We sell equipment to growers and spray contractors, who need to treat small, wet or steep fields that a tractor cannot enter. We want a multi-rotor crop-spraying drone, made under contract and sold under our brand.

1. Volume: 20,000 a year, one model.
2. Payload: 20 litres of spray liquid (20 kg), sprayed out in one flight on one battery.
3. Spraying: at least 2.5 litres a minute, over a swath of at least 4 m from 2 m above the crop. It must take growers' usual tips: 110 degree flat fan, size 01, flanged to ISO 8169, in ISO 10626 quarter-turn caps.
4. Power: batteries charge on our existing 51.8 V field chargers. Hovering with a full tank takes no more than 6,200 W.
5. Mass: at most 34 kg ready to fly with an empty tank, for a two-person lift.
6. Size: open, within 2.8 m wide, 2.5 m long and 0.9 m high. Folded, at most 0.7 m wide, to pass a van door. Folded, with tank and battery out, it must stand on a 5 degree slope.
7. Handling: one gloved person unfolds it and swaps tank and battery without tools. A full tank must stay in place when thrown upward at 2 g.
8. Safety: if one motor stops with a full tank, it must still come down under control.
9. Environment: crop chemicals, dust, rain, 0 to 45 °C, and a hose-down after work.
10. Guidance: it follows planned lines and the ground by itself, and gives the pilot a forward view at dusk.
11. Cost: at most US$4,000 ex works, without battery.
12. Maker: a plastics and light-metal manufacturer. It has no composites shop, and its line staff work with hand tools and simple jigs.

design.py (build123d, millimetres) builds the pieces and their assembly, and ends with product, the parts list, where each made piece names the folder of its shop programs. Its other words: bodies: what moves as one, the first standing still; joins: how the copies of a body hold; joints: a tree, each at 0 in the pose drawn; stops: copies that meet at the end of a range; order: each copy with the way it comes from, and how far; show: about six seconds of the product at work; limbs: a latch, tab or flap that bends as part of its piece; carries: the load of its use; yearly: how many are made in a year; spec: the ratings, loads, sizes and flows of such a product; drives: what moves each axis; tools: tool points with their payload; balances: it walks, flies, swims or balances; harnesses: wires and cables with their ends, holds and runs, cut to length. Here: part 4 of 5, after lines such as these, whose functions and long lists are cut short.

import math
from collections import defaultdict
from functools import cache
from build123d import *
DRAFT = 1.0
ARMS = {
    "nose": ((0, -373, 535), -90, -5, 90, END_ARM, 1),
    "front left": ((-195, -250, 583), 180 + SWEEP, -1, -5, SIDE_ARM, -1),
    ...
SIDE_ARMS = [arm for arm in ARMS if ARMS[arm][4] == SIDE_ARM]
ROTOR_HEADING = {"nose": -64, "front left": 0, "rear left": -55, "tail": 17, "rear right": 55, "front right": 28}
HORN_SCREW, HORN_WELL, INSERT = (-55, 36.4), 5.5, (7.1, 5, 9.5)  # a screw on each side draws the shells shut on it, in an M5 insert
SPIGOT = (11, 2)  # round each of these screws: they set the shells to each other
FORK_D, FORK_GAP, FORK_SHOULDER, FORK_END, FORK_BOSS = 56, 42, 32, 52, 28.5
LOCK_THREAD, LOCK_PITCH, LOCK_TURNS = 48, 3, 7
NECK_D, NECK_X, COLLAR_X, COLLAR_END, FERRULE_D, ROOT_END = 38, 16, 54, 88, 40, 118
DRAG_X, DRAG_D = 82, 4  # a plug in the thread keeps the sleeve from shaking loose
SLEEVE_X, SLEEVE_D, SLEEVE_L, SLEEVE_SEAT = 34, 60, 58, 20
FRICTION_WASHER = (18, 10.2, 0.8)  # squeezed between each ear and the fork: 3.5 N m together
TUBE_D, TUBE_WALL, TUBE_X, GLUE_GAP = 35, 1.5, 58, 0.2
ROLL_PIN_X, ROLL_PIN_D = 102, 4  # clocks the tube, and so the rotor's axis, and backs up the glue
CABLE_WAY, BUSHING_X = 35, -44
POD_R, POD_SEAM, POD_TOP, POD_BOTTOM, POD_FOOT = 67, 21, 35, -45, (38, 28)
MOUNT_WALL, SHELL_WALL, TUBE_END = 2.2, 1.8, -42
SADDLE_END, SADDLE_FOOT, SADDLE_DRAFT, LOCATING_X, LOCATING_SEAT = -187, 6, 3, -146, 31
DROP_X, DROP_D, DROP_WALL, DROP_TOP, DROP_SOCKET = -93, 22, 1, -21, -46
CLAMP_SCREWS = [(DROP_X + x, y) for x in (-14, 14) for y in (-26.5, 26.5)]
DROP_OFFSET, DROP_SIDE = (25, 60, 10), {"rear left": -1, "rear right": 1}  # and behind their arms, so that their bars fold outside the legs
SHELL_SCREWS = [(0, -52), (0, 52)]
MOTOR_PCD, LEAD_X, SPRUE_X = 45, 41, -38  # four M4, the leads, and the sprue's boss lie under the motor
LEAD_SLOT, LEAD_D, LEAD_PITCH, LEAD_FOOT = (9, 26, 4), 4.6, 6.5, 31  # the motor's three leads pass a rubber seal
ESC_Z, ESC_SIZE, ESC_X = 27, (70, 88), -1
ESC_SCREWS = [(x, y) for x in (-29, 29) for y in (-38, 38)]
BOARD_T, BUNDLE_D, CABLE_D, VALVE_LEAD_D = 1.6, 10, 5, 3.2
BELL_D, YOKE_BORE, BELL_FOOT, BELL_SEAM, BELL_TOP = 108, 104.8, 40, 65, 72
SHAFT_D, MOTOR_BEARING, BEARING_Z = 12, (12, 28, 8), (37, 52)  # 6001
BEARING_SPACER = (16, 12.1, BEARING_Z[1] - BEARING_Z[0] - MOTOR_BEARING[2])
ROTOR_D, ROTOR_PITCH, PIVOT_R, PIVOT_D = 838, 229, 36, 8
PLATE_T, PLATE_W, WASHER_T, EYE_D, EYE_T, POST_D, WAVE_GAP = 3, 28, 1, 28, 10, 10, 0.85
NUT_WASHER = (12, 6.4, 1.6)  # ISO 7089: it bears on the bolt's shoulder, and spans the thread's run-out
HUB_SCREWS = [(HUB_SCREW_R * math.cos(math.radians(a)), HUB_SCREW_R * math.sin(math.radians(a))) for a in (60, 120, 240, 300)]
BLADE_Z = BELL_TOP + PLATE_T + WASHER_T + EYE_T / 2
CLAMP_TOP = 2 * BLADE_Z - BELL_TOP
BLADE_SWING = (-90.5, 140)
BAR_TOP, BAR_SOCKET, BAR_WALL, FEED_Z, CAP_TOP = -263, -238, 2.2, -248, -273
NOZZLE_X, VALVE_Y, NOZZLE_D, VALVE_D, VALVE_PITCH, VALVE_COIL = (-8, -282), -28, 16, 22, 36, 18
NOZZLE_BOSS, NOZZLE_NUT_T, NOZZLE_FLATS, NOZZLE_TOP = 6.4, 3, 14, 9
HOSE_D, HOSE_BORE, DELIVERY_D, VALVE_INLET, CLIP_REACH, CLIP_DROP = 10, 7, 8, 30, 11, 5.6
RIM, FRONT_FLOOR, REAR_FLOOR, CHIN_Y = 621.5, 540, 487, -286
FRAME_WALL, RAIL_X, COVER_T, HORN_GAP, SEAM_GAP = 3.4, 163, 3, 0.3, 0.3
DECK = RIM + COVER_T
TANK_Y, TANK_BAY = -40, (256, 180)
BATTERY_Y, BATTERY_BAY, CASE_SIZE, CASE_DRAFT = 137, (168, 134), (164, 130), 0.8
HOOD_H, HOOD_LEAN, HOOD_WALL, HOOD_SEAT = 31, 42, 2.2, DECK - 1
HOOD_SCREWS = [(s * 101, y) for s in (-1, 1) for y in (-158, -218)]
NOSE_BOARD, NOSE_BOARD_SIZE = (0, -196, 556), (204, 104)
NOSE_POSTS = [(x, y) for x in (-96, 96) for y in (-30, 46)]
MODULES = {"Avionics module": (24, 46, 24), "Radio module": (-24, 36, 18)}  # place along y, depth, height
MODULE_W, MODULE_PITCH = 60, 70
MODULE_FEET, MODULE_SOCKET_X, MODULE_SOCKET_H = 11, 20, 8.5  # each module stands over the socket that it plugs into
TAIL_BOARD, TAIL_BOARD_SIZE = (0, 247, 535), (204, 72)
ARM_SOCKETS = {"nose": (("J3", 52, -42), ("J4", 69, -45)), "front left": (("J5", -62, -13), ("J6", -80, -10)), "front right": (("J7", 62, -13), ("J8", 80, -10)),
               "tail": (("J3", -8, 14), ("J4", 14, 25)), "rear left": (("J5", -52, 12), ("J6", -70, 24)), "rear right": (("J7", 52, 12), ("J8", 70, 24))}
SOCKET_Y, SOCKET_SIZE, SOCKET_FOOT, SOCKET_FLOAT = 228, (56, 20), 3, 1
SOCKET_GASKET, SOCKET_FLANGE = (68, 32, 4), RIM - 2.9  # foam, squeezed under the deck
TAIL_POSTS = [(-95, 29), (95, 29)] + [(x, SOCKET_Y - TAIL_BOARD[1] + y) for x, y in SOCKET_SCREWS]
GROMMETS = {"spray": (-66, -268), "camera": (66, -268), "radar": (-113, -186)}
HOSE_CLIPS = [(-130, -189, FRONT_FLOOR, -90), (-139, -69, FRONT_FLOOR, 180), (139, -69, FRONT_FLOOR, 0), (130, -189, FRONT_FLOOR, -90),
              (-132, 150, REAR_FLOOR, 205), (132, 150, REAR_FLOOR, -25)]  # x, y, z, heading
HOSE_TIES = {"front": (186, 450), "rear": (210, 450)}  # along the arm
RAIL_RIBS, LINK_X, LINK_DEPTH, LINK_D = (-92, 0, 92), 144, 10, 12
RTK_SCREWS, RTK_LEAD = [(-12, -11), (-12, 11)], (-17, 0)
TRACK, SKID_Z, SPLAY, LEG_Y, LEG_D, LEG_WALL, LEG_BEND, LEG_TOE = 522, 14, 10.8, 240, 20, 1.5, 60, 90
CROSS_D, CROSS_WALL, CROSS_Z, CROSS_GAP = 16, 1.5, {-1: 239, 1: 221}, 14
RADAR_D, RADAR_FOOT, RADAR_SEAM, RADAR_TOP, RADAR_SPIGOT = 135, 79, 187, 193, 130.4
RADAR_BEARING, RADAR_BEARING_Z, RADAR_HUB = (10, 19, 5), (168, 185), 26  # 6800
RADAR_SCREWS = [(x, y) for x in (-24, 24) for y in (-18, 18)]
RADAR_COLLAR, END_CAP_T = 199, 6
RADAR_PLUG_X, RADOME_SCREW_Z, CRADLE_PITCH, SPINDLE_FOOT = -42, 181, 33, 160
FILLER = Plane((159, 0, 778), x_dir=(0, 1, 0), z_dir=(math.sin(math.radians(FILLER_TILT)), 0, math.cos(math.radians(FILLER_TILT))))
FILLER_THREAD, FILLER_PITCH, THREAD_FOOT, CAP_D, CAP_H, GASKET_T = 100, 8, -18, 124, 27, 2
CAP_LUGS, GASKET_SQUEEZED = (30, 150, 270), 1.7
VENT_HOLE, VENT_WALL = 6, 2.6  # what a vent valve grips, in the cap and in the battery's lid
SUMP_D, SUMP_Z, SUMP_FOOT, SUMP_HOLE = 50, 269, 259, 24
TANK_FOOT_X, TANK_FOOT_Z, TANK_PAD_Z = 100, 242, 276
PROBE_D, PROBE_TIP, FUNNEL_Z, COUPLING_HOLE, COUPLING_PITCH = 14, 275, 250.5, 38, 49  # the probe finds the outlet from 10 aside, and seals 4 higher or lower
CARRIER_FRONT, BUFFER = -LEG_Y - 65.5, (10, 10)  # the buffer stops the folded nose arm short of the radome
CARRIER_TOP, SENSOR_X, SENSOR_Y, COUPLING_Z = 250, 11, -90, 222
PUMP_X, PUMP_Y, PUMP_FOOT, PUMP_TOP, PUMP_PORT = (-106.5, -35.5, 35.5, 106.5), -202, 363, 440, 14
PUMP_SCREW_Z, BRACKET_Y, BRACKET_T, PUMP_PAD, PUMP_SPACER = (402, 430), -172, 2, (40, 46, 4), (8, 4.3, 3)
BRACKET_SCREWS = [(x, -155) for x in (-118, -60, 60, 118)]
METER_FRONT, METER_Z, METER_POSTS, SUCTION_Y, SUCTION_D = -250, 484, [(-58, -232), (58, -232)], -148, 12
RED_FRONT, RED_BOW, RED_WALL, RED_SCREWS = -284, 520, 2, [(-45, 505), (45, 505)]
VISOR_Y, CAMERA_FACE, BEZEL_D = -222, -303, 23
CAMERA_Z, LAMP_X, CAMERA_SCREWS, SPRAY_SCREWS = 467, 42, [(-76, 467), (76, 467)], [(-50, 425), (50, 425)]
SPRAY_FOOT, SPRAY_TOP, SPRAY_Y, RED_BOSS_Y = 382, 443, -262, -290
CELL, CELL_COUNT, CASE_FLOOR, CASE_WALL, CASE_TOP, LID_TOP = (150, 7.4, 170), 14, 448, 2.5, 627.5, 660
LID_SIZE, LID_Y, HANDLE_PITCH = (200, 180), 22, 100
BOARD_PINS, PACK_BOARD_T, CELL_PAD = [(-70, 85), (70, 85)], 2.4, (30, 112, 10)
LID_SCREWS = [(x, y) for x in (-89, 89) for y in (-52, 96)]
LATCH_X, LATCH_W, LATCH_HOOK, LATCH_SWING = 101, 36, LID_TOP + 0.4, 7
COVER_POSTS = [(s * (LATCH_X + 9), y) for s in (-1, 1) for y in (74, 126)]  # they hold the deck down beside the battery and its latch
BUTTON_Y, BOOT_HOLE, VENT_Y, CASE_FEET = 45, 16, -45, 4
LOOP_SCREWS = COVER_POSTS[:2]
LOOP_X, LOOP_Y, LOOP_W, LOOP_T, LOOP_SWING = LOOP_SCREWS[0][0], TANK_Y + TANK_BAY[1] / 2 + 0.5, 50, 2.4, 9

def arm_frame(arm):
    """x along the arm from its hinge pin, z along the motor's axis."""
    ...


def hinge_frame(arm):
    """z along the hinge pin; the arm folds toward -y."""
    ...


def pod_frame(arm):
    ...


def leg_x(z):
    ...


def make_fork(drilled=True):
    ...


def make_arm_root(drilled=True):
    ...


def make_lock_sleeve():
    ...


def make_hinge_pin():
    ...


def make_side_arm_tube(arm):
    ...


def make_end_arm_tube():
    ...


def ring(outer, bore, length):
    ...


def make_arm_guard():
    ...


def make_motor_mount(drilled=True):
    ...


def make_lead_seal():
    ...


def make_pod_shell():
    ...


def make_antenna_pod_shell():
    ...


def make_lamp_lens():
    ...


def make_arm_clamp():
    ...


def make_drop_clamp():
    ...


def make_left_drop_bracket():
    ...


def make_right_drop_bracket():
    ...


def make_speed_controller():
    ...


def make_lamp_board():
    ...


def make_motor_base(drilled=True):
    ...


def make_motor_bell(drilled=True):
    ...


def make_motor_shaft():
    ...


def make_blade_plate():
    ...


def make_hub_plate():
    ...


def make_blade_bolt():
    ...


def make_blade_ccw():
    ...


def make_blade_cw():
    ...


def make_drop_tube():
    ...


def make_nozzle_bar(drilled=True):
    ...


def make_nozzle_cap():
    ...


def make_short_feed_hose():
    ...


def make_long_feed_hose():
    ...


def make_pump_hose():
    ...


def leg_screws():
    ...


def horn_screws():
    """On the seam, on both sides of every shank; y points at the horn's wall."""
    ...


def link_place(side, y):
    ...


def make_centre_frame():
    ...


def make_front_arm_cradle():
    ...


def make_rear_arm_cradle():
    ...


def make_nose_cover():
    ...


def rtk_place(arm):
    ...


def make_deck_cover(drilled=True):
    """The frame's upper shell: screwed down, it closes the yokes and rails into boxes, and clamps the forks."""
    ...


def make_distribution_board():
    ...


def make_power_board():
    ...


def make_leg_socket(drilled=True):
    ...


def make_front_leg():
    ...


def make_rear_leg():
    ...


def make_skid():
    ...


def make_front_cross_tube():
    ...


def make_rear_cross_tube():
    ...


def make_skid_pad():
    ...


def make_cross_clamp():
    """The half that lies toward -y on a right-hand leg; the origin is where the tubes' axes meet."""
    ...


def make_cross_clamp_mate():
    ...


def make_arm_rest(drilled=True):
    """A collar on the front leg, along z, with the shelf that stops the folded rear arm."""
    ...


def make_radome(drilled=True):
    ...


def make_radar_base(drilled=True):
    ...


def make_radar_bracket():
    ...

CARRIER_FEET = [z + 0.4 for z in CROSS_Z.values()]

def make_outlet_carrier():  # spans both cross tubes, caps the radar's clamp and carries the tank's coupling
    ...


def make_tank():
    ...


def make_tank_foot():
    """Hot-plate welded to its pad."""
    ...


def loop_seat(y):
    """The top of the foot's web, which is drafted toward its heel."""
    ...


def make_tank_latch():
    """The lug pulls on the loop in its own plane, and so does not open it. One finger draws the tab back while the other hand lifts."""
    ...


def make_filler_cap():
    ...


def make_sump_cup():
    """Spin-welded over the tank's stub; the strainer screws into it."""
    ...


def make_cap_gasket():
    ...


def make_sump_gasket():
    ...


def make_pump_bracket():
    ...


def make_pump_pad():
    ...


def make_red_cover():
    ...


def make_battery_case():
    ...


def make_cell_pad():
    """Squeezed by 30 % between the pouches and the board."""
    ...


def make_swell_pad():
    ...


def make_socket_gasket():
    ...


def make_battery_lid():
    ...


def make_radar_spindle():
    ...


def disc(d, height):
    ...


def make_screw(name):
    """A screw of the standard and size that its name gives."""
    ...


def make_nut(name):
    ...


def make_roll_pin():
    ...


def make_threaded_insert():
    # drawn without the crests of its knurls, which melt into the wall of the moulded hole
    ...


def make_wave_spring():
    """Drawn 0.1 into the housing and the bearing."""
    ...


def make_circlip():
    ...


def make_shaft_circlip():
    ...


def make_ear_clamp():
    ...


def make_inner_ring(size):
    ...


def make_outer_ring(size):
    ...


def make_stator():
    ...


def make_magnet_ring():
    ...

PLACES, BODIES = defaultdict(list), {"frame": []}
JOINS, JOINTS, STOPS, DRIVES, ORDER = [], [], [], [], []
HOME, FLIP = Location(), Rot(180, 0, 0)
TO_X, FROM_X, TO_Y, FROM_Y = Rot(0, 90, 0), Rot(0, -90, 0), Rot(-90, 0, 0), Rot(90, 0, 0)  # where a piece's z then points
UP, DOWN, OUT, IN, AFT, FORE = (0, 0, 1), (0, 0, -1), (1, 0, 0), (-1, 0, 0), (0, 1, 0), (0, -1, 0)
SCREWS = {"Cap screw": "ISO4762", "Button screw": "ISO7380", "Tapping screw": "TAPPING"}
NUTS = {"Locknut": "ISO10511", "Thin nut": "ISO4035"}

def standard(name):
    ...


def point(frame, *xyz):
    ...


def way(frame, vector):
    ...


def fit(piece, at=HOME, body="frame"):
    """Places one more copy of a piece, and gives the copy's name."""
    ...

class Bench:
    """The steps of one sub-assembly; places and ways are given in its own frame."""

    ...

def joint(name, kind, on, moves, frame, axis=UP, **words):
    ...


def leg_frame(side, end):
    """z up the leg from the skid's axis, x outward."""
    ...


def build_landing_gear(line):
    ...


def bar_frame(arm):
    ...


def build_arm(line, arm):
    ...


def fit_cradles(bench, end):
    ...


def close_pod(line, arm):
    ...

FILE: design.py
def fit_blades(arm):
    """The blades are bolted between their plates on the bench, and go on the motor as one."""
    rotor = Bench(None, pod_frame(arm) * Rot(0, 0, ROTOR_HEADING[arm] - ARMS[arm][1]), f"{arm} rotor")
    head, pivots = Bench(f"{arm} rotor head", rotor.frame, rotor.body), list(PolarLocations(PIVOT_R, 2))
    head.put("Hub plate", Pos(0, 0, BELL_TOP))
    for k, at in enumerate(pivots, 1):
        name, hand = f"{arm} blade {k}", ARMS[arm][5]
        head.put("Thrust washer", at * Pos(0, 0, BELL_TOP + PLATE_T), UP, 25)
        wing = head.put("Blade CCW" if hand > 0 else "Blade CW", at * Pos(0, 0, BLADE_Z), UP, 40, body=name)
        head.put("Blade bush", at * Pos(0, 0, BLADE_Z - EYE_T / 2), UP, 15, (wing, "press"), body=name)
        washer = head.put("Thrust washer", at * Pos(0, 0, BLADE_Z + EYE_T / 2), UP, 25)
        joint(name, "hinge", rotor.body, name, rotor.frame * at * Pos(0, 0, BLADE_Z), range=sorted(hand * end for end in BLADE_SWING), holds_by=[washer, wing])
    head.put("Blade plate", Pos(0, 0, CLAMP_TOP - PLATE_T), UP, 25)
    for at in pivots:
        head.put("Wave washer", at * Pos(0, 0, CLAMP_TOP), UP, 10)
        head.put("Blade bolt", at * Pos(0, 0, CLAMP_TOP + WAVE_GAP), UP, 35)
        head.put("Washer M6", at * Pos(0, 0, BELL_TOP - NUT_WASHER[2]), DOWN, 14)
        head.screw("Locknut M6", at * Pos(0, 0, BELL_TOP - NUT_WASHER[2]) * FLIP)
    rotor.take(head, UP, 40)
    rotor.screw("Button screw M4x10", *[Pos(x, y, BELL_TOP + PLATE_T) for x, y in HUB_SCREWS], well=15)


def build_spray_unit(line):
    unit = Bench("pumps and meter")
    unit.put("Pump bracket")
    hoses = []
    for k, x in enumerate(PUMP_X, 1):
        unit.put("Pump pad", Pos(x, BRACKET_Y, sum(PUMP_SCREW_Z) / 2) * FROM_Y, FORE, 10)
        unit.step([fit("Pump spacer", Pos(x, BRACKET_Y, z) * FROM_Y) for z in PUMP_SCREW_Z], FORE, 10)
        pump = [fit("Pump", Pos(x, PUMP_Y)), fit("Pump rotor", Pos(x, PUMP_Y), f"pump {k}")]
        unit.step(pump, FORE, 30)
        unit.screw("Cap screw M4x12", *[Pos(x, BRACKET_Y + BRACKET_T, z) * TO_Y for z in PUMP_SCREW_Z])
        hoses.append(unit.put("Pump hose", Pos(x, PUMP_Y - PUMP_PORT, PUMP_TOP + 1), UP, 20, (pump[0], "press")))
        for z in (PUMP_TOP + 4, METER_Z - 9):
            unit.put("Ear clamp", Pos(x, PUMP_Y - PUMP_PORT, z) * Rot(0, 0, 180), UP, 45, (hoses[-1], "clamp"))
        joint(f"pump {k}", "hinge", "frame", f"pump {k}", Pos(x, PUMP_Y, 400))
        DRIVES.append({"joint": f"pump {k}", "by": pump, "rated": 0.11, "peak": 0.25, "speed": 3500 * 6})
    meter = unit.put("Flow meter", path=[(0, 0, 14), (0, -90, 0)])
    JOINS.extend([hose, meter, "press"] for hose in hoses)
    line.take(unit, path=[(0, 0, -70), (0, -250, 0)])
    line.screw("Cap screw M4x12", *[Pos(x, y, FRONT_FLOOR + FRAME_WALL) for x, y in METER_POSTS])
    for x, y in BRACKET_SCREWS:
        line.bolt("Cap screw M4x12", Pos(x, y, FRONT_FLOOR + (FRAME_WALL - BRACKET_T) / 2), FRAME_WALL + BRACKET_T)
    face = Bench("red cover")
    cover = face.put("Red cover")
    for x in (-LAMP_X, LAMP_X):
        face.put("Headlamp", Pos(x, CAMERA_FACE - 4, CAMERA_Z) * FROM_Y, AFT, 75, (cover, "glue"))
    face.put("Camera", HOME, AFT, 80)
    face.screw("Tapping screw 2.9x9.5", *[Pos(x, RED_BOSS_Y + 2.5, z) * TO_Y for x, z in CAMERA_SCREWS])
    face.put("Spray module", HOME, AFT, 50)
    face.screw("Tapping screw 2.9x9.5", *[Pos(x, METER_FRONT + 2.5, z) * TO_Y for x, z in SPRAY_SCREWS])
    line.take(face, path=[(0, 0, -40), (0, -120, 0)])
    line.screw("Button screw M4x10", *[Pos(x, METER_FRONT - 2, z) * FROM_Y for x, z in RED_SCREWS])


def build_radar(line):
    radar = Bench("radar", Pos(0, -LEG_Y))
    base = radar.put("Radar base")
    shaft = Bench("radar spindle", radar.frame)
    spindle = shaft.put("Radar spindle", body="radar")
    rings = [shaft.bearing("Radar", RADAR_BEARING_Z[1], DOWN, base, "radar", 35)]
    radar.take(shaft, UP, 45)
    rings.append(radar.bearing("Radar", RADAR_BEARING_Z[0], DOWN, base, "radar"))  # by both its rings, with the spindle's head on the anvil
    JOINS.extend([inner, spindle, "press"] for inner in rings)
    stator = radar.put("Radar stator", HOME, DOWN, 35, (base, "glue"))
    radar.body = "radar"
    rotor = radar.put("Radar rotor", HOME, DOWN, 25, (spindle, "glue"))
    radar.put("Radar antenna", HOME, DOWN, 10)
    radar.screw("Cap screw M3x8", *[Pos(0, y, SPINDLE_FOOT - 2.5) * FLIP for y in (-18, 18)])
    radar.body = "frame"
    radar.put("End cap", Pos(0, 0, RADAR_COLLAR - END_CAP_T), UP, 12, (base, "press"))
    radar.put("Radome", HOME, DOWN, 110, (base, "glue"))  # silicone sealant, in the seam and round the screws and the lead
    for at in PolarLocations(RADAR_D / 2 - 0.1, 3, 90):
        radar.screw("Button screw M3x6", at * Pos(0, 0, RADOME_SCREW_Z) * TO_X)
    radar.put("Radar bracket", HOME, UP, 20, ("Front cross tube-1", "clamp"))
    radar.screw("Button screw M4x10", *[Pos(x, y, RADAR_TOP + 3.2) for x, y in RADAR_SCREWS])
    line.take(radar, DOWN, 30)
    line.put("Outlet carrier", HOME, UP, 30, ("Front cross tube-1", "clamp"))
    line.screw("Tapping screw 3.5x22", *[Pos(0, y - LEG_Y, CARRIER_TOP) for y in (-CRADLE_PITCH / 2, CRADLE_PITCH / 2)])
    under = CROSS_Z[1] - CROSS_D / 2
    line.bolt("Cap screw M4x45", Pos(0, LEG_Y, (CARRIER_TOP + under) / 2), CARRIER_TOP - under)
    end_face = Pos(0, CARRIER_FRONT, CARRIER_FEET[1]) * Rot(90 - DRAFT, 0, 0)
    line.put("Buffer", end_face * Pos(0, (CARRIER_TOP + CARRIER_FEET[0]) / 2 - CARRIER_FEET[1]), FORE, 15, ("Outlet carrier-1", "glue"))
    line.put("Tank coupling", Pos(0, TANK_Y), DOWN, 60)
    line.screw("Button screw M3x8", *[Pos(0, TANK_Y + end * COUPLING_PITCH / 2, CARRIER_TOP) for end in (-1, 1)])
    line.put("Level sensor", Pos(SENSOR_X, SENSOR_Y, CARRIER_TOP), UP, 20)
    line.screw("Thin nut M8", Pos(SENSOR_X, SENSOR_Y, CARRIER_TOP - 2.8) * FLIP)
    joint("radar", "hinge", "frame", "radar", Pos(0, -LEG_Y, RADAR_BEARING_Z[1]))
    DRIVES.append({"joint": "radar", "by": [stator, rotor], "rated": 0.05, "peak": 0.12, "speed": 900 * 6})


def fit_boards(line):
    nose = Bench("distribution board", Pos(NOSE_BOARD))
    nose.pot("Distribution potting", nose.put("Distribution board"))
    line.take(nose, UP, 90)
    line.screw("Tapping screw 3.5x9.5", *[Pos(NOSE_BOARD) * Pos(x, y, BOARD_T) for x, y in NOSE_POSTS])
    for name, (y, _, _) in MODULES.items():
        line.put(name, Pos(NOSE_BOARD) * Pos(0, y, BOARD_T), UP, 90)
        line.screw("Tapping screw 3.5x22", *[Pos(NOSE_BOARD) * Pos(x, y, BOARD_T + MODULE_FEET + 2) for x in (-MODULE_PITCH / 2, MODULE_PITCH / 2)])
    power = Bench("power board", Pos(TAIL_BOARD))
    board = power.put("Power board")
    socket = power.put("Battery socket", Pos(0, SOCKET_Y - TAIL_BOARD[1], BOARD_T), UP, 10, (board, "solder"))
    power.pot("Power potting", board)
    line.take(power, UP, 110)
    line.screw("Tapping screw 3.5x13", *[Pos(TAIL_BOARD) * Pos(x, y, BOARD_T + (SOCKET_FOOT if y < 0 else 0)) for x, y in TAIL_POSTS])
    line.put("Socket gasket", Pos(0, SOCKET_Y, SOCKET_FLANGE), UP, 30, (socket, "glue"))


def close_frame(line):
    deck = Bench("upper shell")
    deck.put("Deck cover", join=("Centre frame-1", "glue"))  # silicone sealant, in the seam and on the bays' rims
    fit_cradles(deck, "front")
    for arm in ("front left", "front right"):
        deck.put("RTK antenna", rtk_place(arm), UP)
        deck.screw("Button screw M3x8", *[rtk_place(arm) * Pos(x, y, -COVER_T) * FLIP for x, y in RTK_SCREWS])
    line.take(deck, UP, 130)
    line.screw("Cap screw M5x16", *[at * Pos(0, 0, HORN_WELL) for at in horn_screws()], well=40)
    line.screw("Tapping screw 3.5x13", *[Pos(x, y, DECK) for x, y in COVER_POSTS if (x, y) not in LOOP_SCREWS])
    line.put("Tank latch", Pos(LOOP_X, 0), UP, 10)
    line.screw("Tapping screw 3.5x22", *[Pos(x, y, loop_seat(y)) for x, y in LOOP_SCREWS])
    line.put("Nose cover", HOME, UP)
    line.screw("Tapping screw 3.5x9.5", *[Pos(x, y, HOOD_SEAT + HOOD_WALL) for x, y in HOOD_SCREWS], well=20)

def build_tank_and_battery(line):
    tank = Bench("tank", Pos(0, TANK_Y), "tank")
    tank.put("Tank")
    tank.put("Sump cup", HOME, DOWN, 30, ("Tank-1", "weld"))
    for x in (-TANK_FOOT_X, TANK_FOOT_X):
        tank.put("Tank foot", Pos(x, 0), DOWN, 20, ("Tank-1", "weld"))
    tank.put("Sump gasket", Pos(0, 0, SUMP_FOOT - GASKET_T), DOWN, 20)
    tank.put("Outlet valve", HOME, DOWN, 80)
    line.take(tank, UP, 450)
    cap = Bench("filler cap", tank.frame * FILLER.location, "cap")
    lid = cap.put("Filler cap")
    cap.put("Cap gasket", Pos(0, 0, -GASKET_T), DOWN, 30, (lid, "snap"))
    cap.put("Vent valve", Pos(0, 0, VENT_WALL) * FLIP, DOWN, 15, (lid, "press"))  # head inside: it lets air in as the tank empties
    line.take(cap, FILLER.z_dir, 28, lead=FILLER_PITCH, at=point(cap.frame))
    joint("tank lift", "slide", "frame", "tank", Pos(0, TANK_Y, RIM), range=[0, 400], comes_out=True, after={"tank latch": LOOP_SWING}, holds_by="hand")  # latched on its seat; unlatched, it is lifted by its handle
    STOPS.append({"joint": "tank lift", "at": 0, "between": ["Tank-1", "Deck cover-1"]})
    joint("cap turn", "screw", "tank", "cap", cap.frame, pitch=FILLER_PITCH, range=[0, 1080], comes_out=True)

    pack = Bench("battery", Pos(0, BATTERY_Y), "battery")
    case = pack.put("Battery case")
    stack, cells = Bench("cell stack", pack.frame, "battery"), []
    for at in GridLocations(0, CELL[1], 1, CELL_COUNT):
        cells.append(stack.put("Cell", at * Pos(0, 0, CASE_FLOOR + CASE_WALL), *([AFT, 10, (cells[-1], "glue")] if cells else [])))
    stack.put("Cell pad", Pos(0, 0, CASE_TOP - CELL_PAD[2]), UP, 20, (cells[CELL_COUNT // 2], "glue"))
    board = stack.put("Battery board", HOME, UP, 20)
    JOINS.extend([cell, board, "solder"] for cell in cells)
    for end, cell in ((-1, cells[0]), (1, cells[-1])):
        face = Pos(0, end * CELL_COUNT * CELL[1] / 2, CASE_FLOOR + CASE_WALL + CELL[2] / 2) * Rot(-90 * end, 0, 0)
        stack.put("Swell pad", face, (0, end, 0), 10, (cell, "glue"))
    pack.take(stack, UP, 200)
    top = Bench("battery lid", pack.frame, "battery")
    lid = top.put("Battery lid", join=(case, "glue"))  # silicone sealant, in the seam and under the screws
    top.put("Button boot", Pos(0, BUTTON_Y, LID_TOP), DOWN, 40, (lid, "press"))
    top.put("Vent valve", Pos(0, VENT_Y, LID_TOP - VENT_WALL), UP, 15, (lid, "press"))  # head outside: it lets the cells' gas out
    top.put("Bow handle", Pos(0, 0, LID_TOP), UP, 10)
    top.screw("Button screw M5x12", *[Pos(x, 0, LID_TOP - CASE_WALL) * FLIP for x in (-HANDLE_PITCH / 2, HANDLE_PITCH / 2)])
    pack.take(top, UP)
    pack.screw("Tapping screw 3.5x13", *[Pos(x, y, CASE_TOP + 12 + CASE_WALL) for x, y in LID_SCREWS])
    line.take(pack, UP, 220)
    joint("battery lift", "slide", "frame", "battery", Pos(0, BATTERY_Y, RIM), range=[0, 220], comes_out=True, lifts_off=True, after={"latch": LATCH_SWING})  # it lifts off only once unlatched


line = Bench()
line.put("Centre frame")
for x, y in GROMMETS.values():
    line.put("Floor grommet", Pos(x, y, FRONT_FLOOR), DOWN, 15, ("Centre frame-1", "press"))
for x, y, z, heading in HOSE_CLIPS:
    line.put("Hose clip", Pos(x, y, z) * Rot(0, 0, heading), DOWN, 15)
    line.screw("Tapping screw 3.5x9.5", Pos(x, y, z - 1.5) * FLIP)
for at in [Pos(seat) * FLIP for seat in leg_screws()] + [at * Pos(0, 0, SPIGOT[1]) for at in horn_screws()]:
    line.put("Threaded insert", at, way(at, UP), 15, ("Centre frame-1", "press"))
fit_cradles(line, "rear")
build_landing_gear(line)
build_radar(line)
build_spray_unit(line)
for arm in ARMS:
    build_arm(line, arm)
fit_boards(line)
close_frame(line)
for arm in ARMS:
    close_pod(line, arm)
for arm in ARMS:
    fit_blades(arm)
build_tank_and_battery(line)


# ---------------------------------------------------------------- wiring and hoses
# VBAT, 51.8 V: battery (300 A fuse and power switch in the pack, which cuts all drives), socket, power board; from there to the three
#   rear arms and by two AWG8 links to the distribution board, the three front arms and (5 A fuse) the spray module.
#   Each arm has a 50 A fuse, and takes 20 A in laden hover and 43 A for the seconds of full thrust.
# 12 V, 1 A each, from the distribution board: flight controller (two supplies, joined by diodes); radio; camera and headlamps; radar.
# On each speed controller: 12 V for gate drivers and lamp; VBAT through a fuse of its own for the valve. 12 V from the spray module: flow meter, level switch.
# The speed controllers have a CAN bus to themselves, and a pulse line each as a back-up; radar, spray module and battery share a second bus.

# free lengths: power plug and bus plug to the hinge, hinge to the pod, radio to the hinge
ARM_LEADS = {"nose": (140, 150, 358), "front": (110, 90, 692, 135), "rear": (135, 105, 732), "tail": (90, 95, 358)}
NOSE_PCB, TAIL_PCB = "Distribution board-1", "Power board-1"


def port(on, by, at, out, frame=HOME, **words):
    return {"on": on, "by": by, "at": point(frame, at), "out": way(frame, out), **words}


def hold(word, copy, at, along, frame=HOME):
    return {word: copy, "at": point(frame, at), "along": way(frame, along)}


def radio_port(x, y):
    middle, _, height = MODULES["Radio module"]
    return port("Radio module-1", "U.FL", (x, middle + y, BOARD_T + MODULE_FEET + height), UP, Pos(NOSE_BOARD), exit=OUT if x > 0 else IN, keyed="numbered sleeves")


def bus_pair(a, b):
    return [["CANH", f"{a}.1", f"{b}.1", "AWG26 yellow silicone", 0.05], ["CANL", f"{a}.2", f"{b}.2", "AWG26 green silicone", 0.05]]


def pulse_net(arm):
    return f"PULSE{list(ARMS).index(arm) + 1}"


LINK_NETS = ["AUXH", "AUXL", *[pulse_net(arm) for arm in ARMS if ARMS[arm][0][1] > 0]]  # after the motors' pair


def power_pair(a, b, size, amps):
    return [["VBAT", f"{a}.2", f"{b}.2", f"{size} red silicone", amps], ["GND", f"{a}.1", f"{b}.1", f"{size} black silicone", amps]]


def lead(name, after, a, b, run, cable, holds=None):
    """One cable or hose from a to b."""
    return {"name": name, "after": after, "ends": {"a": a, "b": b}, "holds": holds or {}, "runs": [["a", *run, "b"]], "cables": [{"from": "a", "to": "b", **cable}]}


def cable(kind, *cores):
    return {"kind": kind, "d": CABLE_D, "cores": [[net, str(pin), str(pin), colour, amps] for pin, (net, colour, amps) in enumerate(cores, 1)]}


def arm_harness(k, arm):
    hinge, pod, bar, esc, lengths = hinge_frame(arm), pod_frame(arm), bar_frame(arm), f"Speed controller-{k}", ARM_LEADS[arm.split()[0]]
    board, side = NOSE_PCB if ARMS[arm][0][1] < 0 else TAIL_PCB, math.copysign(1, ARMS[arm][0][0])
    ends = {name: {"board": board, "ref": ref, "keyed": "the arm's number on a sleeve", "after": "@power board"} for name, (ref, *_) in zip(("power", "bus"), ARM_SOCKETS[arm])}
    ends |= {name: {"board": esc, "ref": ref, "after": f"@{arm} pod"} for name, ref in (("esc", "J1"), ("can", "J3"))}
    holds = {"root": hold("by", f"Cable bushing-{k}", (BUSHING_X - 3, 0, 0), OUT, hinge), "tip": hold("by", f"Tube bushing-{k}", (TUBE_END - 13, 0, 0), OUT, pod)}
    for grommet in holds.values():
        grommet["after"] = grommet["by"]
    over = {"nose": [[0, CHIN_Y + 5, FRONT_FLOOR + 18]]}.get(arm, [])
    past_pin = point(hinge, ROLL_PIN_X, 0, -9)
    runs = [["power", lengths[0], *over, "root"], {"via": ["bus", lengths[1], *over, "root"], "cover": "twisted"},
            {"via": ["root", lengths[2], point(hinge, 0, -10, 0), point(hinge, 60, 0, 0), past_pin, point(pod, LOCATING_X, 9, 0), "tip"], "cover": "braid"},
            ["tip", 85, point(pod, -18, -19, -20), "esc"], {"via": ["tip", 48, "can"], "cover": "twisted"}]
    wires = power_pair("power", "esc", "AWG12", 20) + bus_pair("bus", "can") + [[f"{pulse_net(arm)}>PULSE", "bus.3", "can.3", "AWG26 white silicone", 0.01]]
    wires[0][0], cables = f"ARM{k}>VBAT", []
    if arm.startswith("front"):
        ends |= {"radio": radio_port(20 * side, -8) | {"after": "@power board"}, "aerial": port(f"Rod antenna-{1 if side < 0 else 2}", "lead", (0, 0, POD_BOTTOM + 7), UP, pod)}
        runs += [["radio", lengths[3], "root"], ["tip", 105, "aerial"]]
        cables.append({"kind": "coax", "d": 1.4, "from": "radio", "to": "aerial"})
    # threaded through the open tube on the bench; the split grommets go round it afterwards
    return {"name": f"{arm} arm".capitalize(), "after": f"Roll pin-{k}", "ends": ends, "holds": holds, "runs": runs, "wires": wires, "cables": cables}


def motor_leads(k, arm):
    pod = pod_frame(arm)
    return {"name": f"{arm} motor".capitalize(), "after": f"@{arm} controller",
            "ends": {"coils": port(f"Stator-{k}", "lead", (LEAD_X, 0, LEAD_FOOT), DOWN, pod, row=way(pod, FORE), pitch=LEAD_PITCH),
                     "esc": {"board": f"Speed controller-{k}", "ref": "J2", "fitted_in_place": True}},
            "runs": [["coils", 93, point(pod, LEAD_X - 12, 0, -14), "esc"]],
            "wires": [[phase, f"coils.{pin}", f"esc.{pin}", f"AWG12 {colour} silicone", 21] for pin, (phase, colour) in enumerate(zip("UVW", ("yellow", "blue", "black")), 1)]}


def lamp_lead(k, arm):
    return {"name": f"{arm} lamp".capitalize(), "after": "@power board", "ends": {"esc": {"board": f"Speed controller-{k}", "ref": "J5"}, "lamp": {"board": f"Lamp board-{k}", "ref": "J1"}},
            "runs": [{"via": ["esc", 125, point(pod_frame(arm), 14, -26, -30), "lamp"], "cover": "twisted"}],
            "wires": [["LAMP_A", "esc.1", "lamp.1", "AWG26 red silicone", 0.1], ["LAMP_K", "esc.2", "lamp.2", "AWG26 black silicone", 0.1]]}


def valve_lead(arm):
    """Up the outside of the drop tube, and into the pod through the notch under the arm."""
    k, pod, bar = SIDE_ARMS.index(arm) + 1, pod_frame(arm), bar_frame(arm)
    ties = {f"tie{n}": hold("tie", f"Drop tube-{k}", (DROP_X + (DROP_D + VALVE_LEAD_D) / 2, 0, z), UP, bar) for n, z in enumerate((-185, -62), 1)}
    return lead(f"{arm} valve".capitalize(), f"@{arm} spray bar", port(f"Solenoid valve-{k}", "lead", (DROP_X + 7, VALVE_Y + 5, FEED_Z + 8), UP, bar),
                {"board": f"Speed controller-{list(ARMS).index(arm) + 1}", "ref": "J4"}, [63, "tie1", 123.5, "tie2", 130 if arm in DROP_SIDE else 110, point(pod, TUBE_END - 1, 0, -24), point(pod, -30, -3, -4)],
                cable("2x0.14 cable", ("VVALVE", "red", 0.07), ("VALVE", "black", 0.07)) | {"d": VALVE_LEAD_D}, ties)


def rail_link(side):
    name, tail_ref, nose_ref = ("Left link", "J2", "J1") if side < 0 else ("Right link", "J10", "J2")
    ends = {"tail": {"board": TAIL_PCB, "ref": tail_ref}, "nose": {"board": NOSE_PCB, "ref": nose_ref}}
    holds = {f"rib{k}": hold("by", "Centre frame-1", link_place(side, y), AFT) for k, y in enumerate(RAIL_RIBS, 1)}
    runs, wires = [["nose", 130, "rib1", 97, "rib2", 97, "rib3", 190, "tail"]], power_pair("tail", "nose", "AWG8", 32)
    if side < 0:
        ends |= {"tail bus": {"board": TAIL_PCB, "ref": "J9", "keyed": "a lettered sleeve"}, "nose bus": {"board": NOSE_PCB, "ref": "J9", "keyed": "a lettered sleeve"}}
        runs += [{"via": ["nose bus", 150, [-132, -146, 580], "rib1"], "cover": "twisted"}, {"via": ["rib3", 190, [-112, 196, 556], "tail bus"], "cover": "twisted"}]
        wires += bus_pair("tail bus", "nose bus")
        wires += [[net, f"tail bus.{pin}", f"nose bus.{pin}", f"AWG28 {colour} PTFE", 0.05] for pin, (net, colour) in enumerate(zip(LINK_NETS, ("orange", "blue", "white", "grey", "violet")), 3)]
    return {"name": name, "after": "@power board", "ends": ends, "holds": holds, "runs": runs, "wires": wires}


def delivery_hose(arm, pump):
    """From its pump past the hinge, along the arm, and down to the valve."""
    k, frame, side = SIDE_ARMS.index(arm) + 1, arm_frame(arm), math.copysign(1, ARMS[arm][0][0])
    under, aside = -(TUBE_D + DELIVERY_D) / 2, 64 if arm.startswith("front") else 0
    ties = HOSE_TIES[arm.split()[0]]
    holds = {f"tie{n + 1}": hold("tie", f"Side arm tube {arm}-1", (x, 0, under), OUT, frame * Rot(-aside * n, 0, 0)) for n, x in enumerate(ties)}
    holds["clip"] = hold("by", f"Hose clip-{k}", (CLIP_REACH, 0, -CLIP_DROP), AFT, PLACES["Hose clip"][k - 1])
    along = [point(frame, 70, 0, -46), "tie1", ties[1] - ties[0] + (2 if aside else 0.5), point(frame * Rot(-aside / 2, 0, 0), sum(ties) / 2, 0, under - 4), "tie2"]
    if aside:
        run = [150, "clip", 279, *along, 310, point(pod_frame(arm), DROP_X - 22, VALVE_Y, -45)]
    else:
        aft = len(SIDE_ARMS) + (1 if side < 0 else 2)  # a second clip keeps it under the cradle
        holds["aft"] = hold("by", f"Hose clip-{aft}", (CLIP_REACH, 0, -CLIP_DROP), AFT, PLACES["Hose clip"][aft - 1])
        run = [198, [side * 135, BRACKET_Y - 12, 500], "clip", 228, [side * 138, 50, 492], "aft", 318, [side * 215, 205, 474], *along[1:], 285]
    return lead(f"{arm} hose".capitalize(), "Nose cover-1", port(f"Pump-{pump}", "fitting", (PUMP_X[pump - 1], PUMP_Y + PUMP_PORT, PUMP_TOP + 8), UP),
                port(f"Solenoid valve-{k}", "fitting", (DROP_X, VALVE_Y, BAR_TOP + VALVE_INLET), UP, bar_frame(arm)),
                run, {"kind": "black PU hose 8x6", "d": DELIVERY_D, "colour": "black"}, holds)


def pump_cable(k, x):
    socket = (x / 4.5, SPRAY_Y + 8, SPRAY_FOOT)
    return lead(f"Pump {k}", "@red cover", port(f"Pump-{k}", "lead", (x, PUMP_Y, PUMP_FOOT - 12), DOWN), port("Spray module-1", "M8 3", socket, DOWN, keyed="the pump's number on a sleeve"),
                [220 if k in (1, 4) else 200, [(x + socket[0]) / 2, (PUMP_Y + socket[1]) / 2, 268]], cable("3x0.34 cable", ("U", "brown", 0.8), ("V", "blue", 0.8), ("W", "black", 0.8)))


def floor_hold(name):
    return hold("by", f"Floor grommet-{list(GROMMETS).index(name) + 1}", (*GROMMETS[name], FRONT_FLOOR + FRAME_WALL / 2), UP)


BUS_CORES = ("AUXH", "yellow", 0.05), ("AUXL", "green", 0.05)
BEHIND_LEG = (LEG_D + CABLE_D) / 2 - LEG_Y
HARNESSES = [
    *[build(k, arm) for k, arm in enumerate(ARMS, 1) for build in (motor_leads, arm_harness, lamp_lead)],
    *[valve_lead(arm) for arm in SIDE_ARMS],
    *[rail_link(side) for side in (-1, 1)],
    *[delivery_hose(arm, pump) for pump, arm in enumerate(("rear left", "front left", "front right", "rear right"), 1)],
    *[pump_cable(k, x) for k, x in enumerate(PUMP_X, 1)],
    *[lead(f"{hand} RTK", "@power board", radio_port(20 * side, 6), port(f"RTK antenna-{k}", "lead", (*RTK_LEAD, 0), DOWN, rtk_place(f"front {hand.lower()}")), [175], {"kind": "coax", "d": 1.4})
      for k, (side, hand) in enumerate(((-1, "Left"), (1, "Right")), 1)],
    lead("Suction hose", "@pumps and meter", port("Tank coupling-1", "fitting", (0, TANK_Y - 24, COUPLING_Z), FORE), port("Flow meter-1", "fitting", (0, SUCTION_Y, METER_Z - 4), DOWN),
         [315, [0, SUCTION_Y, 290]], {"kind": "grey PU hose 12x9", "d": SUCTION_D}),
    lead("Spray module", "@power board", port("Spray module-1", "lead", (-26, SPRAY_Y + 16, SPRAY_TOP), UP), {"board": NOSE_PCB, "ref": "J10", "fitted_in_place": True},
         [120, [-56, METER_FRONT - 12, METER_Z + 8], "floor", 105], cable("4x0.34 twisted pair cable", ("VSPRAY", "red", 3.2), ("GND", "black", 3.2), *BUS_CORES), {"floor": floor_hold("spray")}),
    lead("Camera", "@power board", port("Camera-1", "lead", (56, CAMERA_FACE + 21, CAMERA_Z + 6), OUT), {"board": NOSE_PCB, "ref": "J11", "fitted_in_place": True},
         [86, "floor", 115], cable("4x0.14 twisted pair cable", ("+12V_CAM", "red", 0.7), ("GND", "black", 0.7), ("VIDEO_P", "white", 0.02), ("VIDEO_N", "blue", 0.02)), {"floor": floor_hold("camera")}),
    lead("Radar", "@power board", port("Radar stator-1", "lead", (RADAR_PLUG_X, -LEG_Y, RADAR_TOP + 2), UP), {"board": NOSE_PCB, "ref": "J12", "fitted_in_place": True},
         [102, "bar", 125, "leg1", 93, "leg2", 185, "floor", 105], cable("4x0.14 twisted pair cable", ("+12V_RADAR", "red", 0.9), ("GND", "black", 0.9), *BUS_CORES),
         {"bar": hold("tie", "Front cross tube-1", (-120, (CROSS_D + CABLE_D) / 2 - LEG_Y, CROSS_Z[-1]), IN),
          **{f"leg{n}": hold("tie", "Front leg-1", (-leg_x(z), BEHIND_LEG, z), way(leg_frame(-1, -1), UP)) for n, z in enumerate((300, 390), 1)}, "floor": floor_hold("radar")}),
    lead("Flow meter", "@red cover", port("Spray module-1", "lead", (32, SPRAY_Y + 19, SPRAY_TOP - 4.5), OUT), port("Flow meter-1", "M5 4", (71, SPRAY_Y + 19, METER_Z), DOWN),
         [52], cable("4x0.14 twisted pair cable", ("+12V_SPRAY", "red", 0.1), ("GND", "black", 0.1), ("FLOW_A", "white", 0.02), ("FLOW_B", "blue", 0.02)) | {"d": 4}),
    lead("Level switch", "@red cover", port("Level sensor-1", "lead", (SENSOR_X, SENSOR_Y, CARRIER_TOP - 9), DOWN), port("Spray module-1", "M5 3", (0, SPRAY_Y - 10, SPRAY_FOOT), DOWN),
         [330, [30, -112, 208], [42, -175, 250], [30, -225, 275], [6, -255, 300]], cable("3x0.14 cable", ("+12V_SPRAY", "brown", 0.02), ("GND", "blue", 0.02), ("LEVEL", "black", 0.02))),
]

# ---------------------------------------------------------------- the list of pieces

def thread(male, d, pitch, start, end):
    return [{"male": male, "d": d, "pitch": pitch, "from": list(start), "to": list(end)}]


def tapped(d, spots, start, end, pitch=None):
    return [t for x, y in spots for t in thread(False, d, pitch or {3: 0.5, 4: 0.7, 5: 0.8, 6: 1}[d], (x, y, start), (x, y, end))]


def made(folder, material, finish, threads=None):
    return {"folder": folder, "material": material, "finish": finish, **({"threads": threads} if threads else {})}


def bought(name, finish, grams, threads=None, **words):
    return {"bought": name, "finish": finish, "grams": grams, **({"threads": threads} if threads else {}), **words}


ALUMINIUM_CAST, NYLON, COVER_PLASTIC = ("aluminium A380", "black paint"), ("PA6-GF30", "black plastic"), ("PC-ABS", "black plastic")
TUBE, STAINLESS = ("aluminium 6061-T6", "black paint"), ("stainless steel 304", "stainless steel")
BOARD, HOSE = ("FR4", "green plastic"), ("TPU", "#e6dfcf plastic")
MOTOR = "10015 frameless outrunner motor, 75 rpm/V, 58.8 V, 40 A continuous, 2400 W (47 A) peak"
PUMP = "diaphragm pump with brushless motor 48 V 40 W, 1.5 L/min, with a bypass valve at 4 bar"
RADAR_MOTOR = "frameless pancake motor 12 V 5 W with driver, angle sensor and contactless rotary link"
PIECES = {
    "Centre frame": made("centre_frame", *NYLON),
    "Nose cover": made("nose_cover", "PC-ABS", "#3a3c3f plastic"),
    "Deck cover": made("deck_cover", *NYLON),
    "Front arm cradle": made("front_arm_cradle", *NYLON),
    "Rear arm cradle": made("rear_arm_cradle", *NYLON),
    "Fork": made("fork", *ALUMINIUM_CAST),
    "Arm root": made("arm_root", *ALUMINIUM_CAST, thread(True, LOCK_THREAD, LOCK_PITCH, (COLLAR_X, 0, 0), (COLLAR_END, 0, 0))),
    "Lock sleeve": made("lock_sleeve", *NYLON, tapped(LOCK_THREAD, [(0, 0)], SLEEVE_L, SLEEVE_SEAT, LOCK_PITCH)),
    "Hinge pin": made("hinge_pin", *STAINLESS, thread(True, 6, 1, (0, 0, 0.8 - 2 * FORK_BOSS), (0, 0, -9 - 2 * FORK_BOSS))),
    **{f"Side arm tube {arm}": made(f"side_arm_tube_{arm.replace(' ', '_')}", *TUBE) for arm in SIDE_ARMS},
    "End arm tube": made("end_arm_tube", *TUBE),
    "Arm guard": made("arm_guard", "rubber EPDM", "black rubber"),
    "Motor mount": made("motor_mount", *ALUMINIUM_CAST, tapped(4, CLAMP_SCREWS, SADDLE_FOOT, SADDLE_FOOT + 10) + tapped(3, SHELL_SCREWS, POD_SEAM, POD_SEAM + 8)
                        + tapped(3, [(ESC_X + x, y) for x, y in ESC_SCREWS], ESC_Z, POD_TOP)),
    "Lead seal": made("lead_seal", "rubber EPDM", "black rubber"),
    "Pod shell": made("pod_shell", *COVER_PLASTIC),
    "Antenna pod shell": made("antenna_pod_shell", *COVER_PLASTIC),
    "Front lamp lens": made("lamp_lens", "PC", "#ff3018 plastic"),
    "Rear lamp lens": made("lamp_lens", "PC", "#1d3323 plastic"),
    "Arm clamp": made("arm_clamp", *NYLON),
    "Left drop bracket": made("left_drop_bracket", *NYLON),
    "Right drop bracket": made("right_drop_bracket", *NYLON),
    "Drop clamp": made("drop_clamp", *NYLON),
    "Speed controller": made("speed_controller", *BOARD),
    "Lamp board": made("lamp_board", "FR4", "white plastic"),
    "Distribution board": made("distribution_board", *BOARD),
    "Power board": made("power_board", *BOARD),
    "Motor base": made("motor_base", *ALUMINIUM_CAST, tapped(4, [tuple(at.position)[:2] for at in PolarLocations(MOTOR_PCD / 2, 4, 45)], POD_TOP, POD_TOP + 9)),
    "Motor bell": made("motor_bell", *ALUMINIUM_CAST, tapped(4, HUB_SCREWS, BELL_TOP, BELL_SEAM - 2)),
    "Motor shaft": made("motor_shaft", "stainless steel 303", "stainless steel"),
    "Blade plate": made("blade_plate", "aluminium 7075-T6", "black anodised"),
    "Hub plate": made("hub_plate", "aluminium 7075-T6", "black anodised"),
    "Blade bolt": made("blade_bolt", *STAINLESS, thread(True, 6, 1, (0, 0, BELL_TOP - CLAMP_TOP - WAVE_GAP), (0, 0, BELL_TOP - CLAMP_TOP - WAVE_GAP - 9))),
    "Blade CCW": made("blade_ccw", *NYLON),
    "Blade CW": made("blade_cw", *NYLON),
    "Drop tube": made("drop_tube", *TUBE),
    "Nozzle bar": made("nozzle_bar", *NYLON),
    "Nozzle cap": made("nozzle_cap", "acetal (POM)", "#d2451c plastic"),
    "Short feed hose": made("short_feed_hose", *HOSE),
    "Long feed hose": made("long_feed_hose", *HOSE),
    "Pump hose": made("pump_hose", *HOSE),
    "Leg socket": made("leg_socket", *ALUMINIUM_CAST),
    "Front leg": made("front_leg", *TUBE),
    "Rear leg": made("rear_leg", *TUBE),
    "Skid": made("skid", *TUBE),
    "Front cross tube": made("front_cross_tube", *TUBE),
    "Rear cross tube": made("rear_cross_tube", *TUBE),
    "Skid pad": made("skid_pad", "rubber EPDM", "black rubber"),
    "Cross clamp": made("cross_clamp", *NYLON),
    "Cross clamp mate": made("cross_clamp_mate", *NYLON),
    "Arm rest": made("arm_rest", *NYLON),
    "Radome": made("radome", "ASA", "black plastic"),
    "Radar base": made("radar_base", *ALUMINIUM_CAST, tapped(4, RADAR_SCREWS, RADAR_TOP, RADAR_TOP - 7)
                       + [t for at in PolarLocations(RADAR_SPIGOT / 2, 3, 90) for t in thread(False, 3, 0.5, *[point(at, x, 0, RADOME_SCREW_Z) for x in (0, -4)])]),
    "Radar bracket": made("radar_bracket", *NYLON),
    "Radar spindle": made("radar_spindle", "stainless steel 303", "stainless steel"),
    "Outlet carrier": made("outlet_carrier", *NYLON),
    "Tank": made("tank", "HDPE", "white plastic"),
    "Tank foot": made("tank_foot", "HDPE", "#6b5034 plastic"),
    "Tank latch": made("tank_latch", *NYLON),
    "Filler cap": made("filler_cap", "PP", "black plastic"),
    "Sump cup": made("sump_cup", "HDPE", "#4a3a30 plastic", tapped(SUMP_HOLE, [(0, 0)], SUMP_FOOT, SUMP_Z, 1.5)),
    "Cap gasket": made("cap_gasket", "rubber FKM", "black rubber"),
    "Sump gasket": made("sump_gasket", "rubber FKM", "black rubber"),
    "Pump bracket": made("pump_bracket", "aluminium 5052-H32", "black anodised"),
    "Pump pad": made("pump_pad", "foam", "black rubber"),  # closed-cell EPDM sponge
    "Cell pad": made("cell_pad", "foam", "grey rubber"),
    "Swell pad": made("swell_pad", "foam", "grey rubber"),
    "Socket gasket": made("socket_gasket", "foam", "black rubber"),
    "Red cover": made("red_cover", "ASA", "#b3201c plastic"),
    "Battery case": made("battery_case", "PC-ABS V0", "dark grey plastic"),
    "Battery lid": made("battery_lid", "PC-ABS V0", "black plastic"),
    "Stator": bought(MOTOR, "copper", 330),
    "Magnet ring": bought(MOTOR, "blackened steel", 150),
    "Motor bearing outer ring": {"bought": "BEARING 6001"},
    "Motor bearing inner ring": {"bought": "BEARING 6001"},
    "Bearing spacer": bought("ground bearing spacer 12.1 x 16 x 7, stainless", "stainless steel", 4.7, material="stainless steel 304"),
    "Bearing spring": bought("wave spring for a 28 bearing, stainless", "stainless steel", 0.4, material="stainless steel 301", flexible=True),
    "Radar bearing outer ring": {"bought": "BEARING 6800"},
    "Radar bearing inner ring": {"bought": "BEARING 6800"},
    "Circlip": bought("circlip DIN 983 40 x 1.75", "blackened steel", 7, material="spring steel", flexible=True),
    "Shaft circlip": bought("circlip DIN 471 12 x 1, stainless", "stainless steel", 0.5, material="stainless steel 301", flexible=True),
    "Drag plug": bought("polyurethane thread locking plug 4 x 4", "#e6dfcf plastic", 0.1, material="TPU"),
    "Roll pin": bought("slotted spring pin ISO 8752 4 x 40, stainless", "stainless steel", 2.5, material="stainless steel 301"),
    "Friction washer": bought("polyurethane friction washer 10.2 x 18 x 0.8", "#b5481c rubber", 0.2, material="TPU"),
    "Threaded insert": bought("knurled heat-set threaded insert M5 x 9.5, 7.1 over the knurls, brass", "brass", 1.6, tapped(INSERT[1], [(0, 0)], 0, -INSERT[2]), material="brass C360"),
    "Pump spacer": bought("stainless spacer 8 x 4.3 x 3", "stainless steel", 0.8, material="stainless steel 304"),
    "Ear clamp": bought("one-ear hose clip 11.3, stainless", "stainless steel", 1, material="stainless steel 304"),
    "Nozzle nut": bought("bulkhead nut M16 x 1.5, 19 across flats, stainless", "blackened steel", 3, tapped(NOZZLE_D, [(0, 0)], 0, NOZZLE_NUT_T, 1.5), material="stainless steel 304"),
    "Buffer": bought("self-adhesive rubber buffer 10 x 10", "black rubber", 1, material="rubber EPDM"),
    "End cap": bought("rubber-coated sealing cap 19 x 6", "black rubber", 2, material="rubber NBR"),  # a steel cup in a thin rubber skin, drawn solid
    "Wave washer": {"bought": "DIN137 M8"},
    "Washer M6": {"bought": "ISO7089 M6"},
    "Thrust washer": bought("PTFE thrust washer 8 x 26 x 1", "white plastic", 1, material="PTFE"),
    "Hinge bush": bought("bronze-backed PTFE bush ISO 3547, 8 x 10 x 6", "bronze", 1.3, material="phosphor bronze"),
    "Blade bush": bought("self-lubricating bronze bush ISO 4379, 8 x 14 x 10", "bronze", 9.1, material="phosphor bronze"),
    "Cable bushing": bought("split rubber cable grommet for a 46 bore", "black rubber", 10, material="rubber EPDM"),
    "Tube bushing": bought("split rubber cable grommet for a 32 bore", "black rubber", 5, material="rubber EPDM"),
    "Floor grommet": bought("rubber cable grommet for a 12 hole", "black rubber", 1, material="rubber EPDM"),
    "Thermal pad": bought("silicone thermal pad 30 x 1.5, self-adhesive", "grey rubber", 2, material="silicone"),
    "Controller potting": bought("two-part silicone potting compound, cast round the board", "black rubber", 30, material="silicone"),
    "Distribution potting": bought("two-part silicone potting compound, cast round the board", "black rubber", 105, material="silicone"),
    "Power potting": bought("two-part silicone potting compound, cast round the board", "black rubber", 65, material="silicone"),
    "Rod antenna": bought("2.4 and 5.8 GHz rod antenna with coax lead", "black plastic", 14, thread(True, 6, 1, (0, 0, 0), (0, 0, 7))),
    "Nozzle body": bought("bulkhead nozzle body M16 x 1.5 for quarter-turn caps, ISO 10626", "black plastic", 8, thread(True, NOZZLE_D, 1.5, (0, 0, -2), (0, 0, NOZZLE_TOP)), material="acetal (POM)"),
    "Nozzle elbow": bought("hose elbow 7 with swivel nut M16 x 1.5 and face seal", "black plastic", 5, tapped(NOZZLE_D, [(0, 0)], NOZZLE_NUT_T + 0.5, NOZZLE_TOP, 1.5), material="acetal (POM)"),
    "Spray tip": bought("flat fan spray tip 110-01, ISO 8169", "stainless steel", 6, material="stainless steel 316"),
    "Tip gasket": bought("seat gasket for quarter-turn nozzle caps", "black rubber", 1, material="rubber FKM"),
    "Solenoid valve": bought("solenoid valve 48 V 3 W, normally closed, with air bleed and moulded lead, IP67", "black plastic", 55, tapped(3, [(-VALVE_PITCH / 2, 0), (VALVE_PITCH / 2, 0)], 0, 5)),
    "Pump": bought(PUMP, "black plastic", 210, [t for z in PUMP_SCREW_Z for t in thread(False, 4, 0.7, (0, 27, z), (0, 18.5, z))]),
    "Pump rotor": bought(PUMP, "stainless steel", 60),
    "Flow meter": bought("four-channel electromagnetic flow meter 12 V 1 W", "dark grey plastic", 240, tapped(4, METER_POSTS, FRONT_FLOOR, FRONT_FLOOR - 11)
                         + [t for x, z in RED_SCREWS for t in thread(False, 4, 0.7, (x, METER_FRONT, z), (x, METER_FRONT + 11, z))]),
    "Camera": bought("FPV camera with two-LED lamp board 12 V 8 W, IP67", "black plastic", 60),
    "Headlamp": bought("LED collimator lens 18", "#ffd9a0 plastic", 3, material="PC"),
    "Spray module": bought("spray module: four brushless pump drivers 58.8 V 4 A, IP67", "black paint", 140),
    "Avionics module": bought("flight controller module with damped IMUs, compass and barometer, 12 V 6 W, IP67", "aluminium", 110),
    "Radio module": bought("radio and RTK receiver module 12 V 6 W, IP67", "black paint", 70),
    "RTK antenna": bought("helical RTK antenna with coax lead", "black plastic", 35, tapped(3, RTK_SCREWS, 0, 7.5)),
    "Battery socket": bought("sealed blade battery connector 60 V 300 A, board mount with screw foot", "black plastic", 160),
    "Cell": bought("lithium polymer pouch cell 3.7 V 18 Ah", "aluminium", 390),
    "Battery board": bought("14S battery management and protection unit 300 A, coated, with tab slots, thermistor, fuse, power switch and floating receptacle", "green plastic", 350),
    "Bow handle": bought("nylon bow handle, 100 centres", "black plastic", 30, tapped(5, [(-HANDLE_PITCH / 2, 0), (HANDLE_PITCH / 2, 0)], 0, 12)),
    "Button boot": bought("silicone push-button boot for a 16 hole", "black rubber", 1, material="silicone"),
    "Outlet valve": bought("self-closing tank outlet with 100 mesh stainless strainer", "grey plastic", 20,
                           thread(True, SUMP_HOLE, 1.5, (0, 0, SUMP_FOOT - GASKET_SQUEEZED), (0, 0, SUMP_Z - 1)), material="PP"),
    "Tank coupling": bought("probe coupling with push-in elbow for 12 hose, FKM seals", "black plastic", 22, tapped(3, [(0, -COUPLING_PITCH / 2), (0, COUPLING_PITCH / 2)], CARRIER_TOP - 2.8, CARRIER_TOP - 8.8)),
    "Level sensor": bought("capacitive level switch 12 V, 15 mm range, sealed", "black plastic", 12, thread(True, 8, 1.25, (0, 0, 0), (0, 0, -9))),
    "Vent valve": bought("rubber one-way vent valve for a 6 hole", "black rubber", 1, material="rubber FKM"),
    "Hose clip": bought("nylon P-clip 8", "black plastic", 1.5, material="PA6"),
    "Radar stator": bought(RADAR_MOTOR, "copper", 85),
    "Radar rotor": bought(RADAR_MOTOR, "blackened steel", 55, tapped(3, [(0, -18), (0, 18)], SPINDLE_FOOT, RADAR_BEARING_Z[0] - 2)),
    "Radar antenna": bought("24 GHz radar antenna module 12 V 6 W", "#c9b070 plastic", 130),
    # every screw into tapped metal carries a threadlocking patch
    **{name: {"bought": standard(name), "finish": "stainless steel"} for name in PLACES if name.rsplit(" ", 1)[0] in SCREWS | NUTS},
}

def copies(name, piece=None):
    if piece is None:
        piece = (make_screw if "screw" in name else make_nut)(standard(name))
    return [at * piece for at in PLACES[name]]


if __name__ == "__main__":
    assembly = Compound(children=[
        *copies("Centre frame", make_centre_frame()),  # Centre frame
        *copies("Nose cover", make_nose_cover()),  # Nose cover
        *copies("Deck cover", make_deck_cover()),  # Deck cover
        *copies("Front arm cradle", make_front_arm_cradle()),  # Front arm cradle
        *copies("Rear arm cradle", make_rear_arm_cradle()),  # Rear arm cradle
        *copies("Fork", make_fork()),  # Fork
        *copies("Arm root", make_arm_root()),  # Arm root
        *copies("Lock sleeve", make_lock_sleeve()),  # Lock sleeve
        *copies("Hinge pin", make_hinge_pin()),  # Hinge pin
        *copies("Side arm tube front left", make_side_arm_tube("front left")),  # Side arm tube front left
        *copies("Side arm tube rear left", make_side_arm_tube("rear left")),  # Side arm tube rear left
        *copies("Side arm tube rear right", make_side_arm_tube("rear right")),  # Side arm tube rear right
        *copies("Side arm tube front right", make_side_arm_tube("front right")),  # Side arm tube front right
        *copies("End arm tube", make_end_arm_tube()),  # End arm tube
        *copies("Arm guard", make_arm_guard()),  # Arm guard
        *copies("Motor mount", make_motor_mount()),  # Motor mount
        *copies("Lead seal", make_lead_seal()),  # Lead seal
        *copies("Pod shell", make_pod_shell()),  # Pod shell
        *copies("Antenna pod shell", make_antenna_pod_shell()),  # Antenna pod shell
        *copies("Front lamp lens", make_lamp_lens()),  # Front lamp lens
        *copies("Rear lamp lens", make_lamp_lens()),  # Rear lamp lens
        *copies("Arm clamp", make_arm_clamp()),  # Arm clamp
        *copies("Left drop bracket", make_left_drop_bracket()),  # Left drop bracket
        *copies("Right drop bracket", make_right_drop_bracket()),  # Right drop bracket
        *copies("Drop clamp", make_drop_clamp()),  # Drop clamp
        *copies("Speed controller", make_speed_controller()),  # Speed controller
        *copies("Lamp board", make_lamp_board()),  # Lamp board
        *copies("Distribution board", make_distribution_board()),  # Distribution board
        *copies("Power board", make_power_board()),  # Power board
        *copies("Motor base", make_motor_base()),  # Motor base
        *copies("Motor bell", make_motor_bell()),  # Motor bell
        *copies("Motor shaft", make_motor_shaft()),  # Motor shaft
        *copies("Blade plate", make_blade_plate()),  # Blade plate
        *copies("Hub plate", make_hub_plate()),  # Hub plate
        *copies("Blade bolt", make_blade_bolt()),  # Blade bolt
        *copies("Blade CCW", make_blade_ccw()),  # Blade CCW
        *copies("Blade CW", make_blade_cw()),  # Blade CW
        *copies("Drop tube", make_drop_tube()),  # Drop tube
        *copies("Nozzle bar", make_nozzle_bar()),  # Nozzle bar
        *copies("Nozzle cap", make_nozzle_cap()),  # Nozzle cap
        *copies("Short feed hose", make_short_feed_hose()),  # Short feed hose
        *copies("Long feed hose", make_long_feed_hose()),  # Long feed hose
        *copies("Pump hose", make_pump_hose()),  # Pump hose
        *copies("Leg socket", make_leg_socket()),  # Leg socket
        *copies("Front leg", make_front_leg()),  # Front leg
        *copies("Rear leg", make_rear_leg()),  # Rear leg
        *copies("Skid", make_skid()),  # Skid
        *copies("Front cross tube", make_front_cross_tube()),  # Front cross tube
        *copies("Rear cross tube", make_rear_cross_tube()),  # Rear cross tube
        *copies("Skid pad", make_skid_pad()),  # Skid pad
        *copies("Cross clamp", make_cross_clamp()),  # Cross clamp
        *copies("Cross clamp mate", make_cross_clamp_mate()),  # Cross clamp mate
        *copies("Arm rest", make_arm_rest()),  # Arm rest
        *copies("Radome", make_radome()),  # Radome
        *copies("Radar base", make_radar_base()),  # Radar base
        *copies("Radar bracket", make_radar_bracket()),  # Radar bracket
        *copies("Radar spindle", make_radar_spindle()),  # Radar spindle
        *copies("Outlet carrier", make_outlet_carrier()),  # Outlet carrier
        *copies("Tank", make_tank()),  # Tank
        *copies("Tank foot", make_tank_foot()),  # Tank foot
        *copies("Tank latch", make_tank_latch()),  # Tank latch
        *copies("Filler cap", make_filler_cap()),  # Filler cap
        *copies("Sump cup", make_sump_cup()),  # Sump cup
        *copies("Cap gasket", make_cap_gasket()),  # Cap gasket
        *copies("Sump gasket", make_sump_gasket()),  # Sump gasket
        *copies("Pump bracket", make_pump_bracket()),  # Pump bracket
        *copies("Pump pad", make_pump_pad()),  # Pump pad
        *copies("Cell pad", make_cell_pad()),  # Cell pad
        *copies("Swell pad", make_swell_pad()),  # Swell pad
        *copies("Socket gasket", make_socket_gasket()),  # Socket gasket
        *copies("Red cover", make_red_cover()),  # Red cover
        *copies("Battery case", make_battery_case()),  # Battery case
        *copies("Battery lid", make_battery_lid()),  # Battery lid
        *copies("Stator", make_stator()),  # Stator
        *copies("Magnet ring", make_magnet_ring()),  # Magnet ring
        *copies("Motor bearing outer ring", make_outer_ring(MOTOR_BEARING)),  # Motor bearing outer ring
        *copies("Motor bearing inner ring", make_inner_ring(MOTOR_BEARING)),  # Motor bearing inner ring
        *copies("Bearing spacer", ring(*BEARING_SPACER)),  # Bearing spacer
        *copies("Bearing spring", make_wave_spring()),  # Bearing spring
        *copies("Radar bearing outer ring", make_outer_ring(RADAR_BEARING)),  # Radar bearing outer ring
        *copies("Radar bearing inner ring", make_inner_ring(RADAR_BEARING)),  # Radar bearing inner ring
        *copies("Circlip", make_circlip()),  # Circlip
        *copies("Shaft circlip", make_shaft_circlip()),  # Shaft circlip
        *copies("Drag plug", disc(DRAG_D + 0.2, DRAG_D)),  # Drag plug
        *copies("Roll pin", make_roll_pin()),  # Roll pin
        *copies("Friction washer", ring(*FRICTION_WASHER)),  # Friction washer
        *copies("Threaded insert", make_threaded_insert()),  # Threaded insert
        *copies("Pump spacer", ring(*PUMP_SPACER)),  # Pump spacer
        *copies("Ear clamp", make_ear_clamp()),  # Ear clamp
        *copies("Nozzle nut", make_nut("bulkhead M16")),  # Nozzle nut
        *copies("Buffer", disc(*BUFFER)),  # Buffer
        *copies("End cap", disc(RADAR_BEARING[1] + 0.4, END_CAP_T)),  # End cap
        *copies("Wave washer", ring(16, 8.4, 0.5)),  # Wave washer
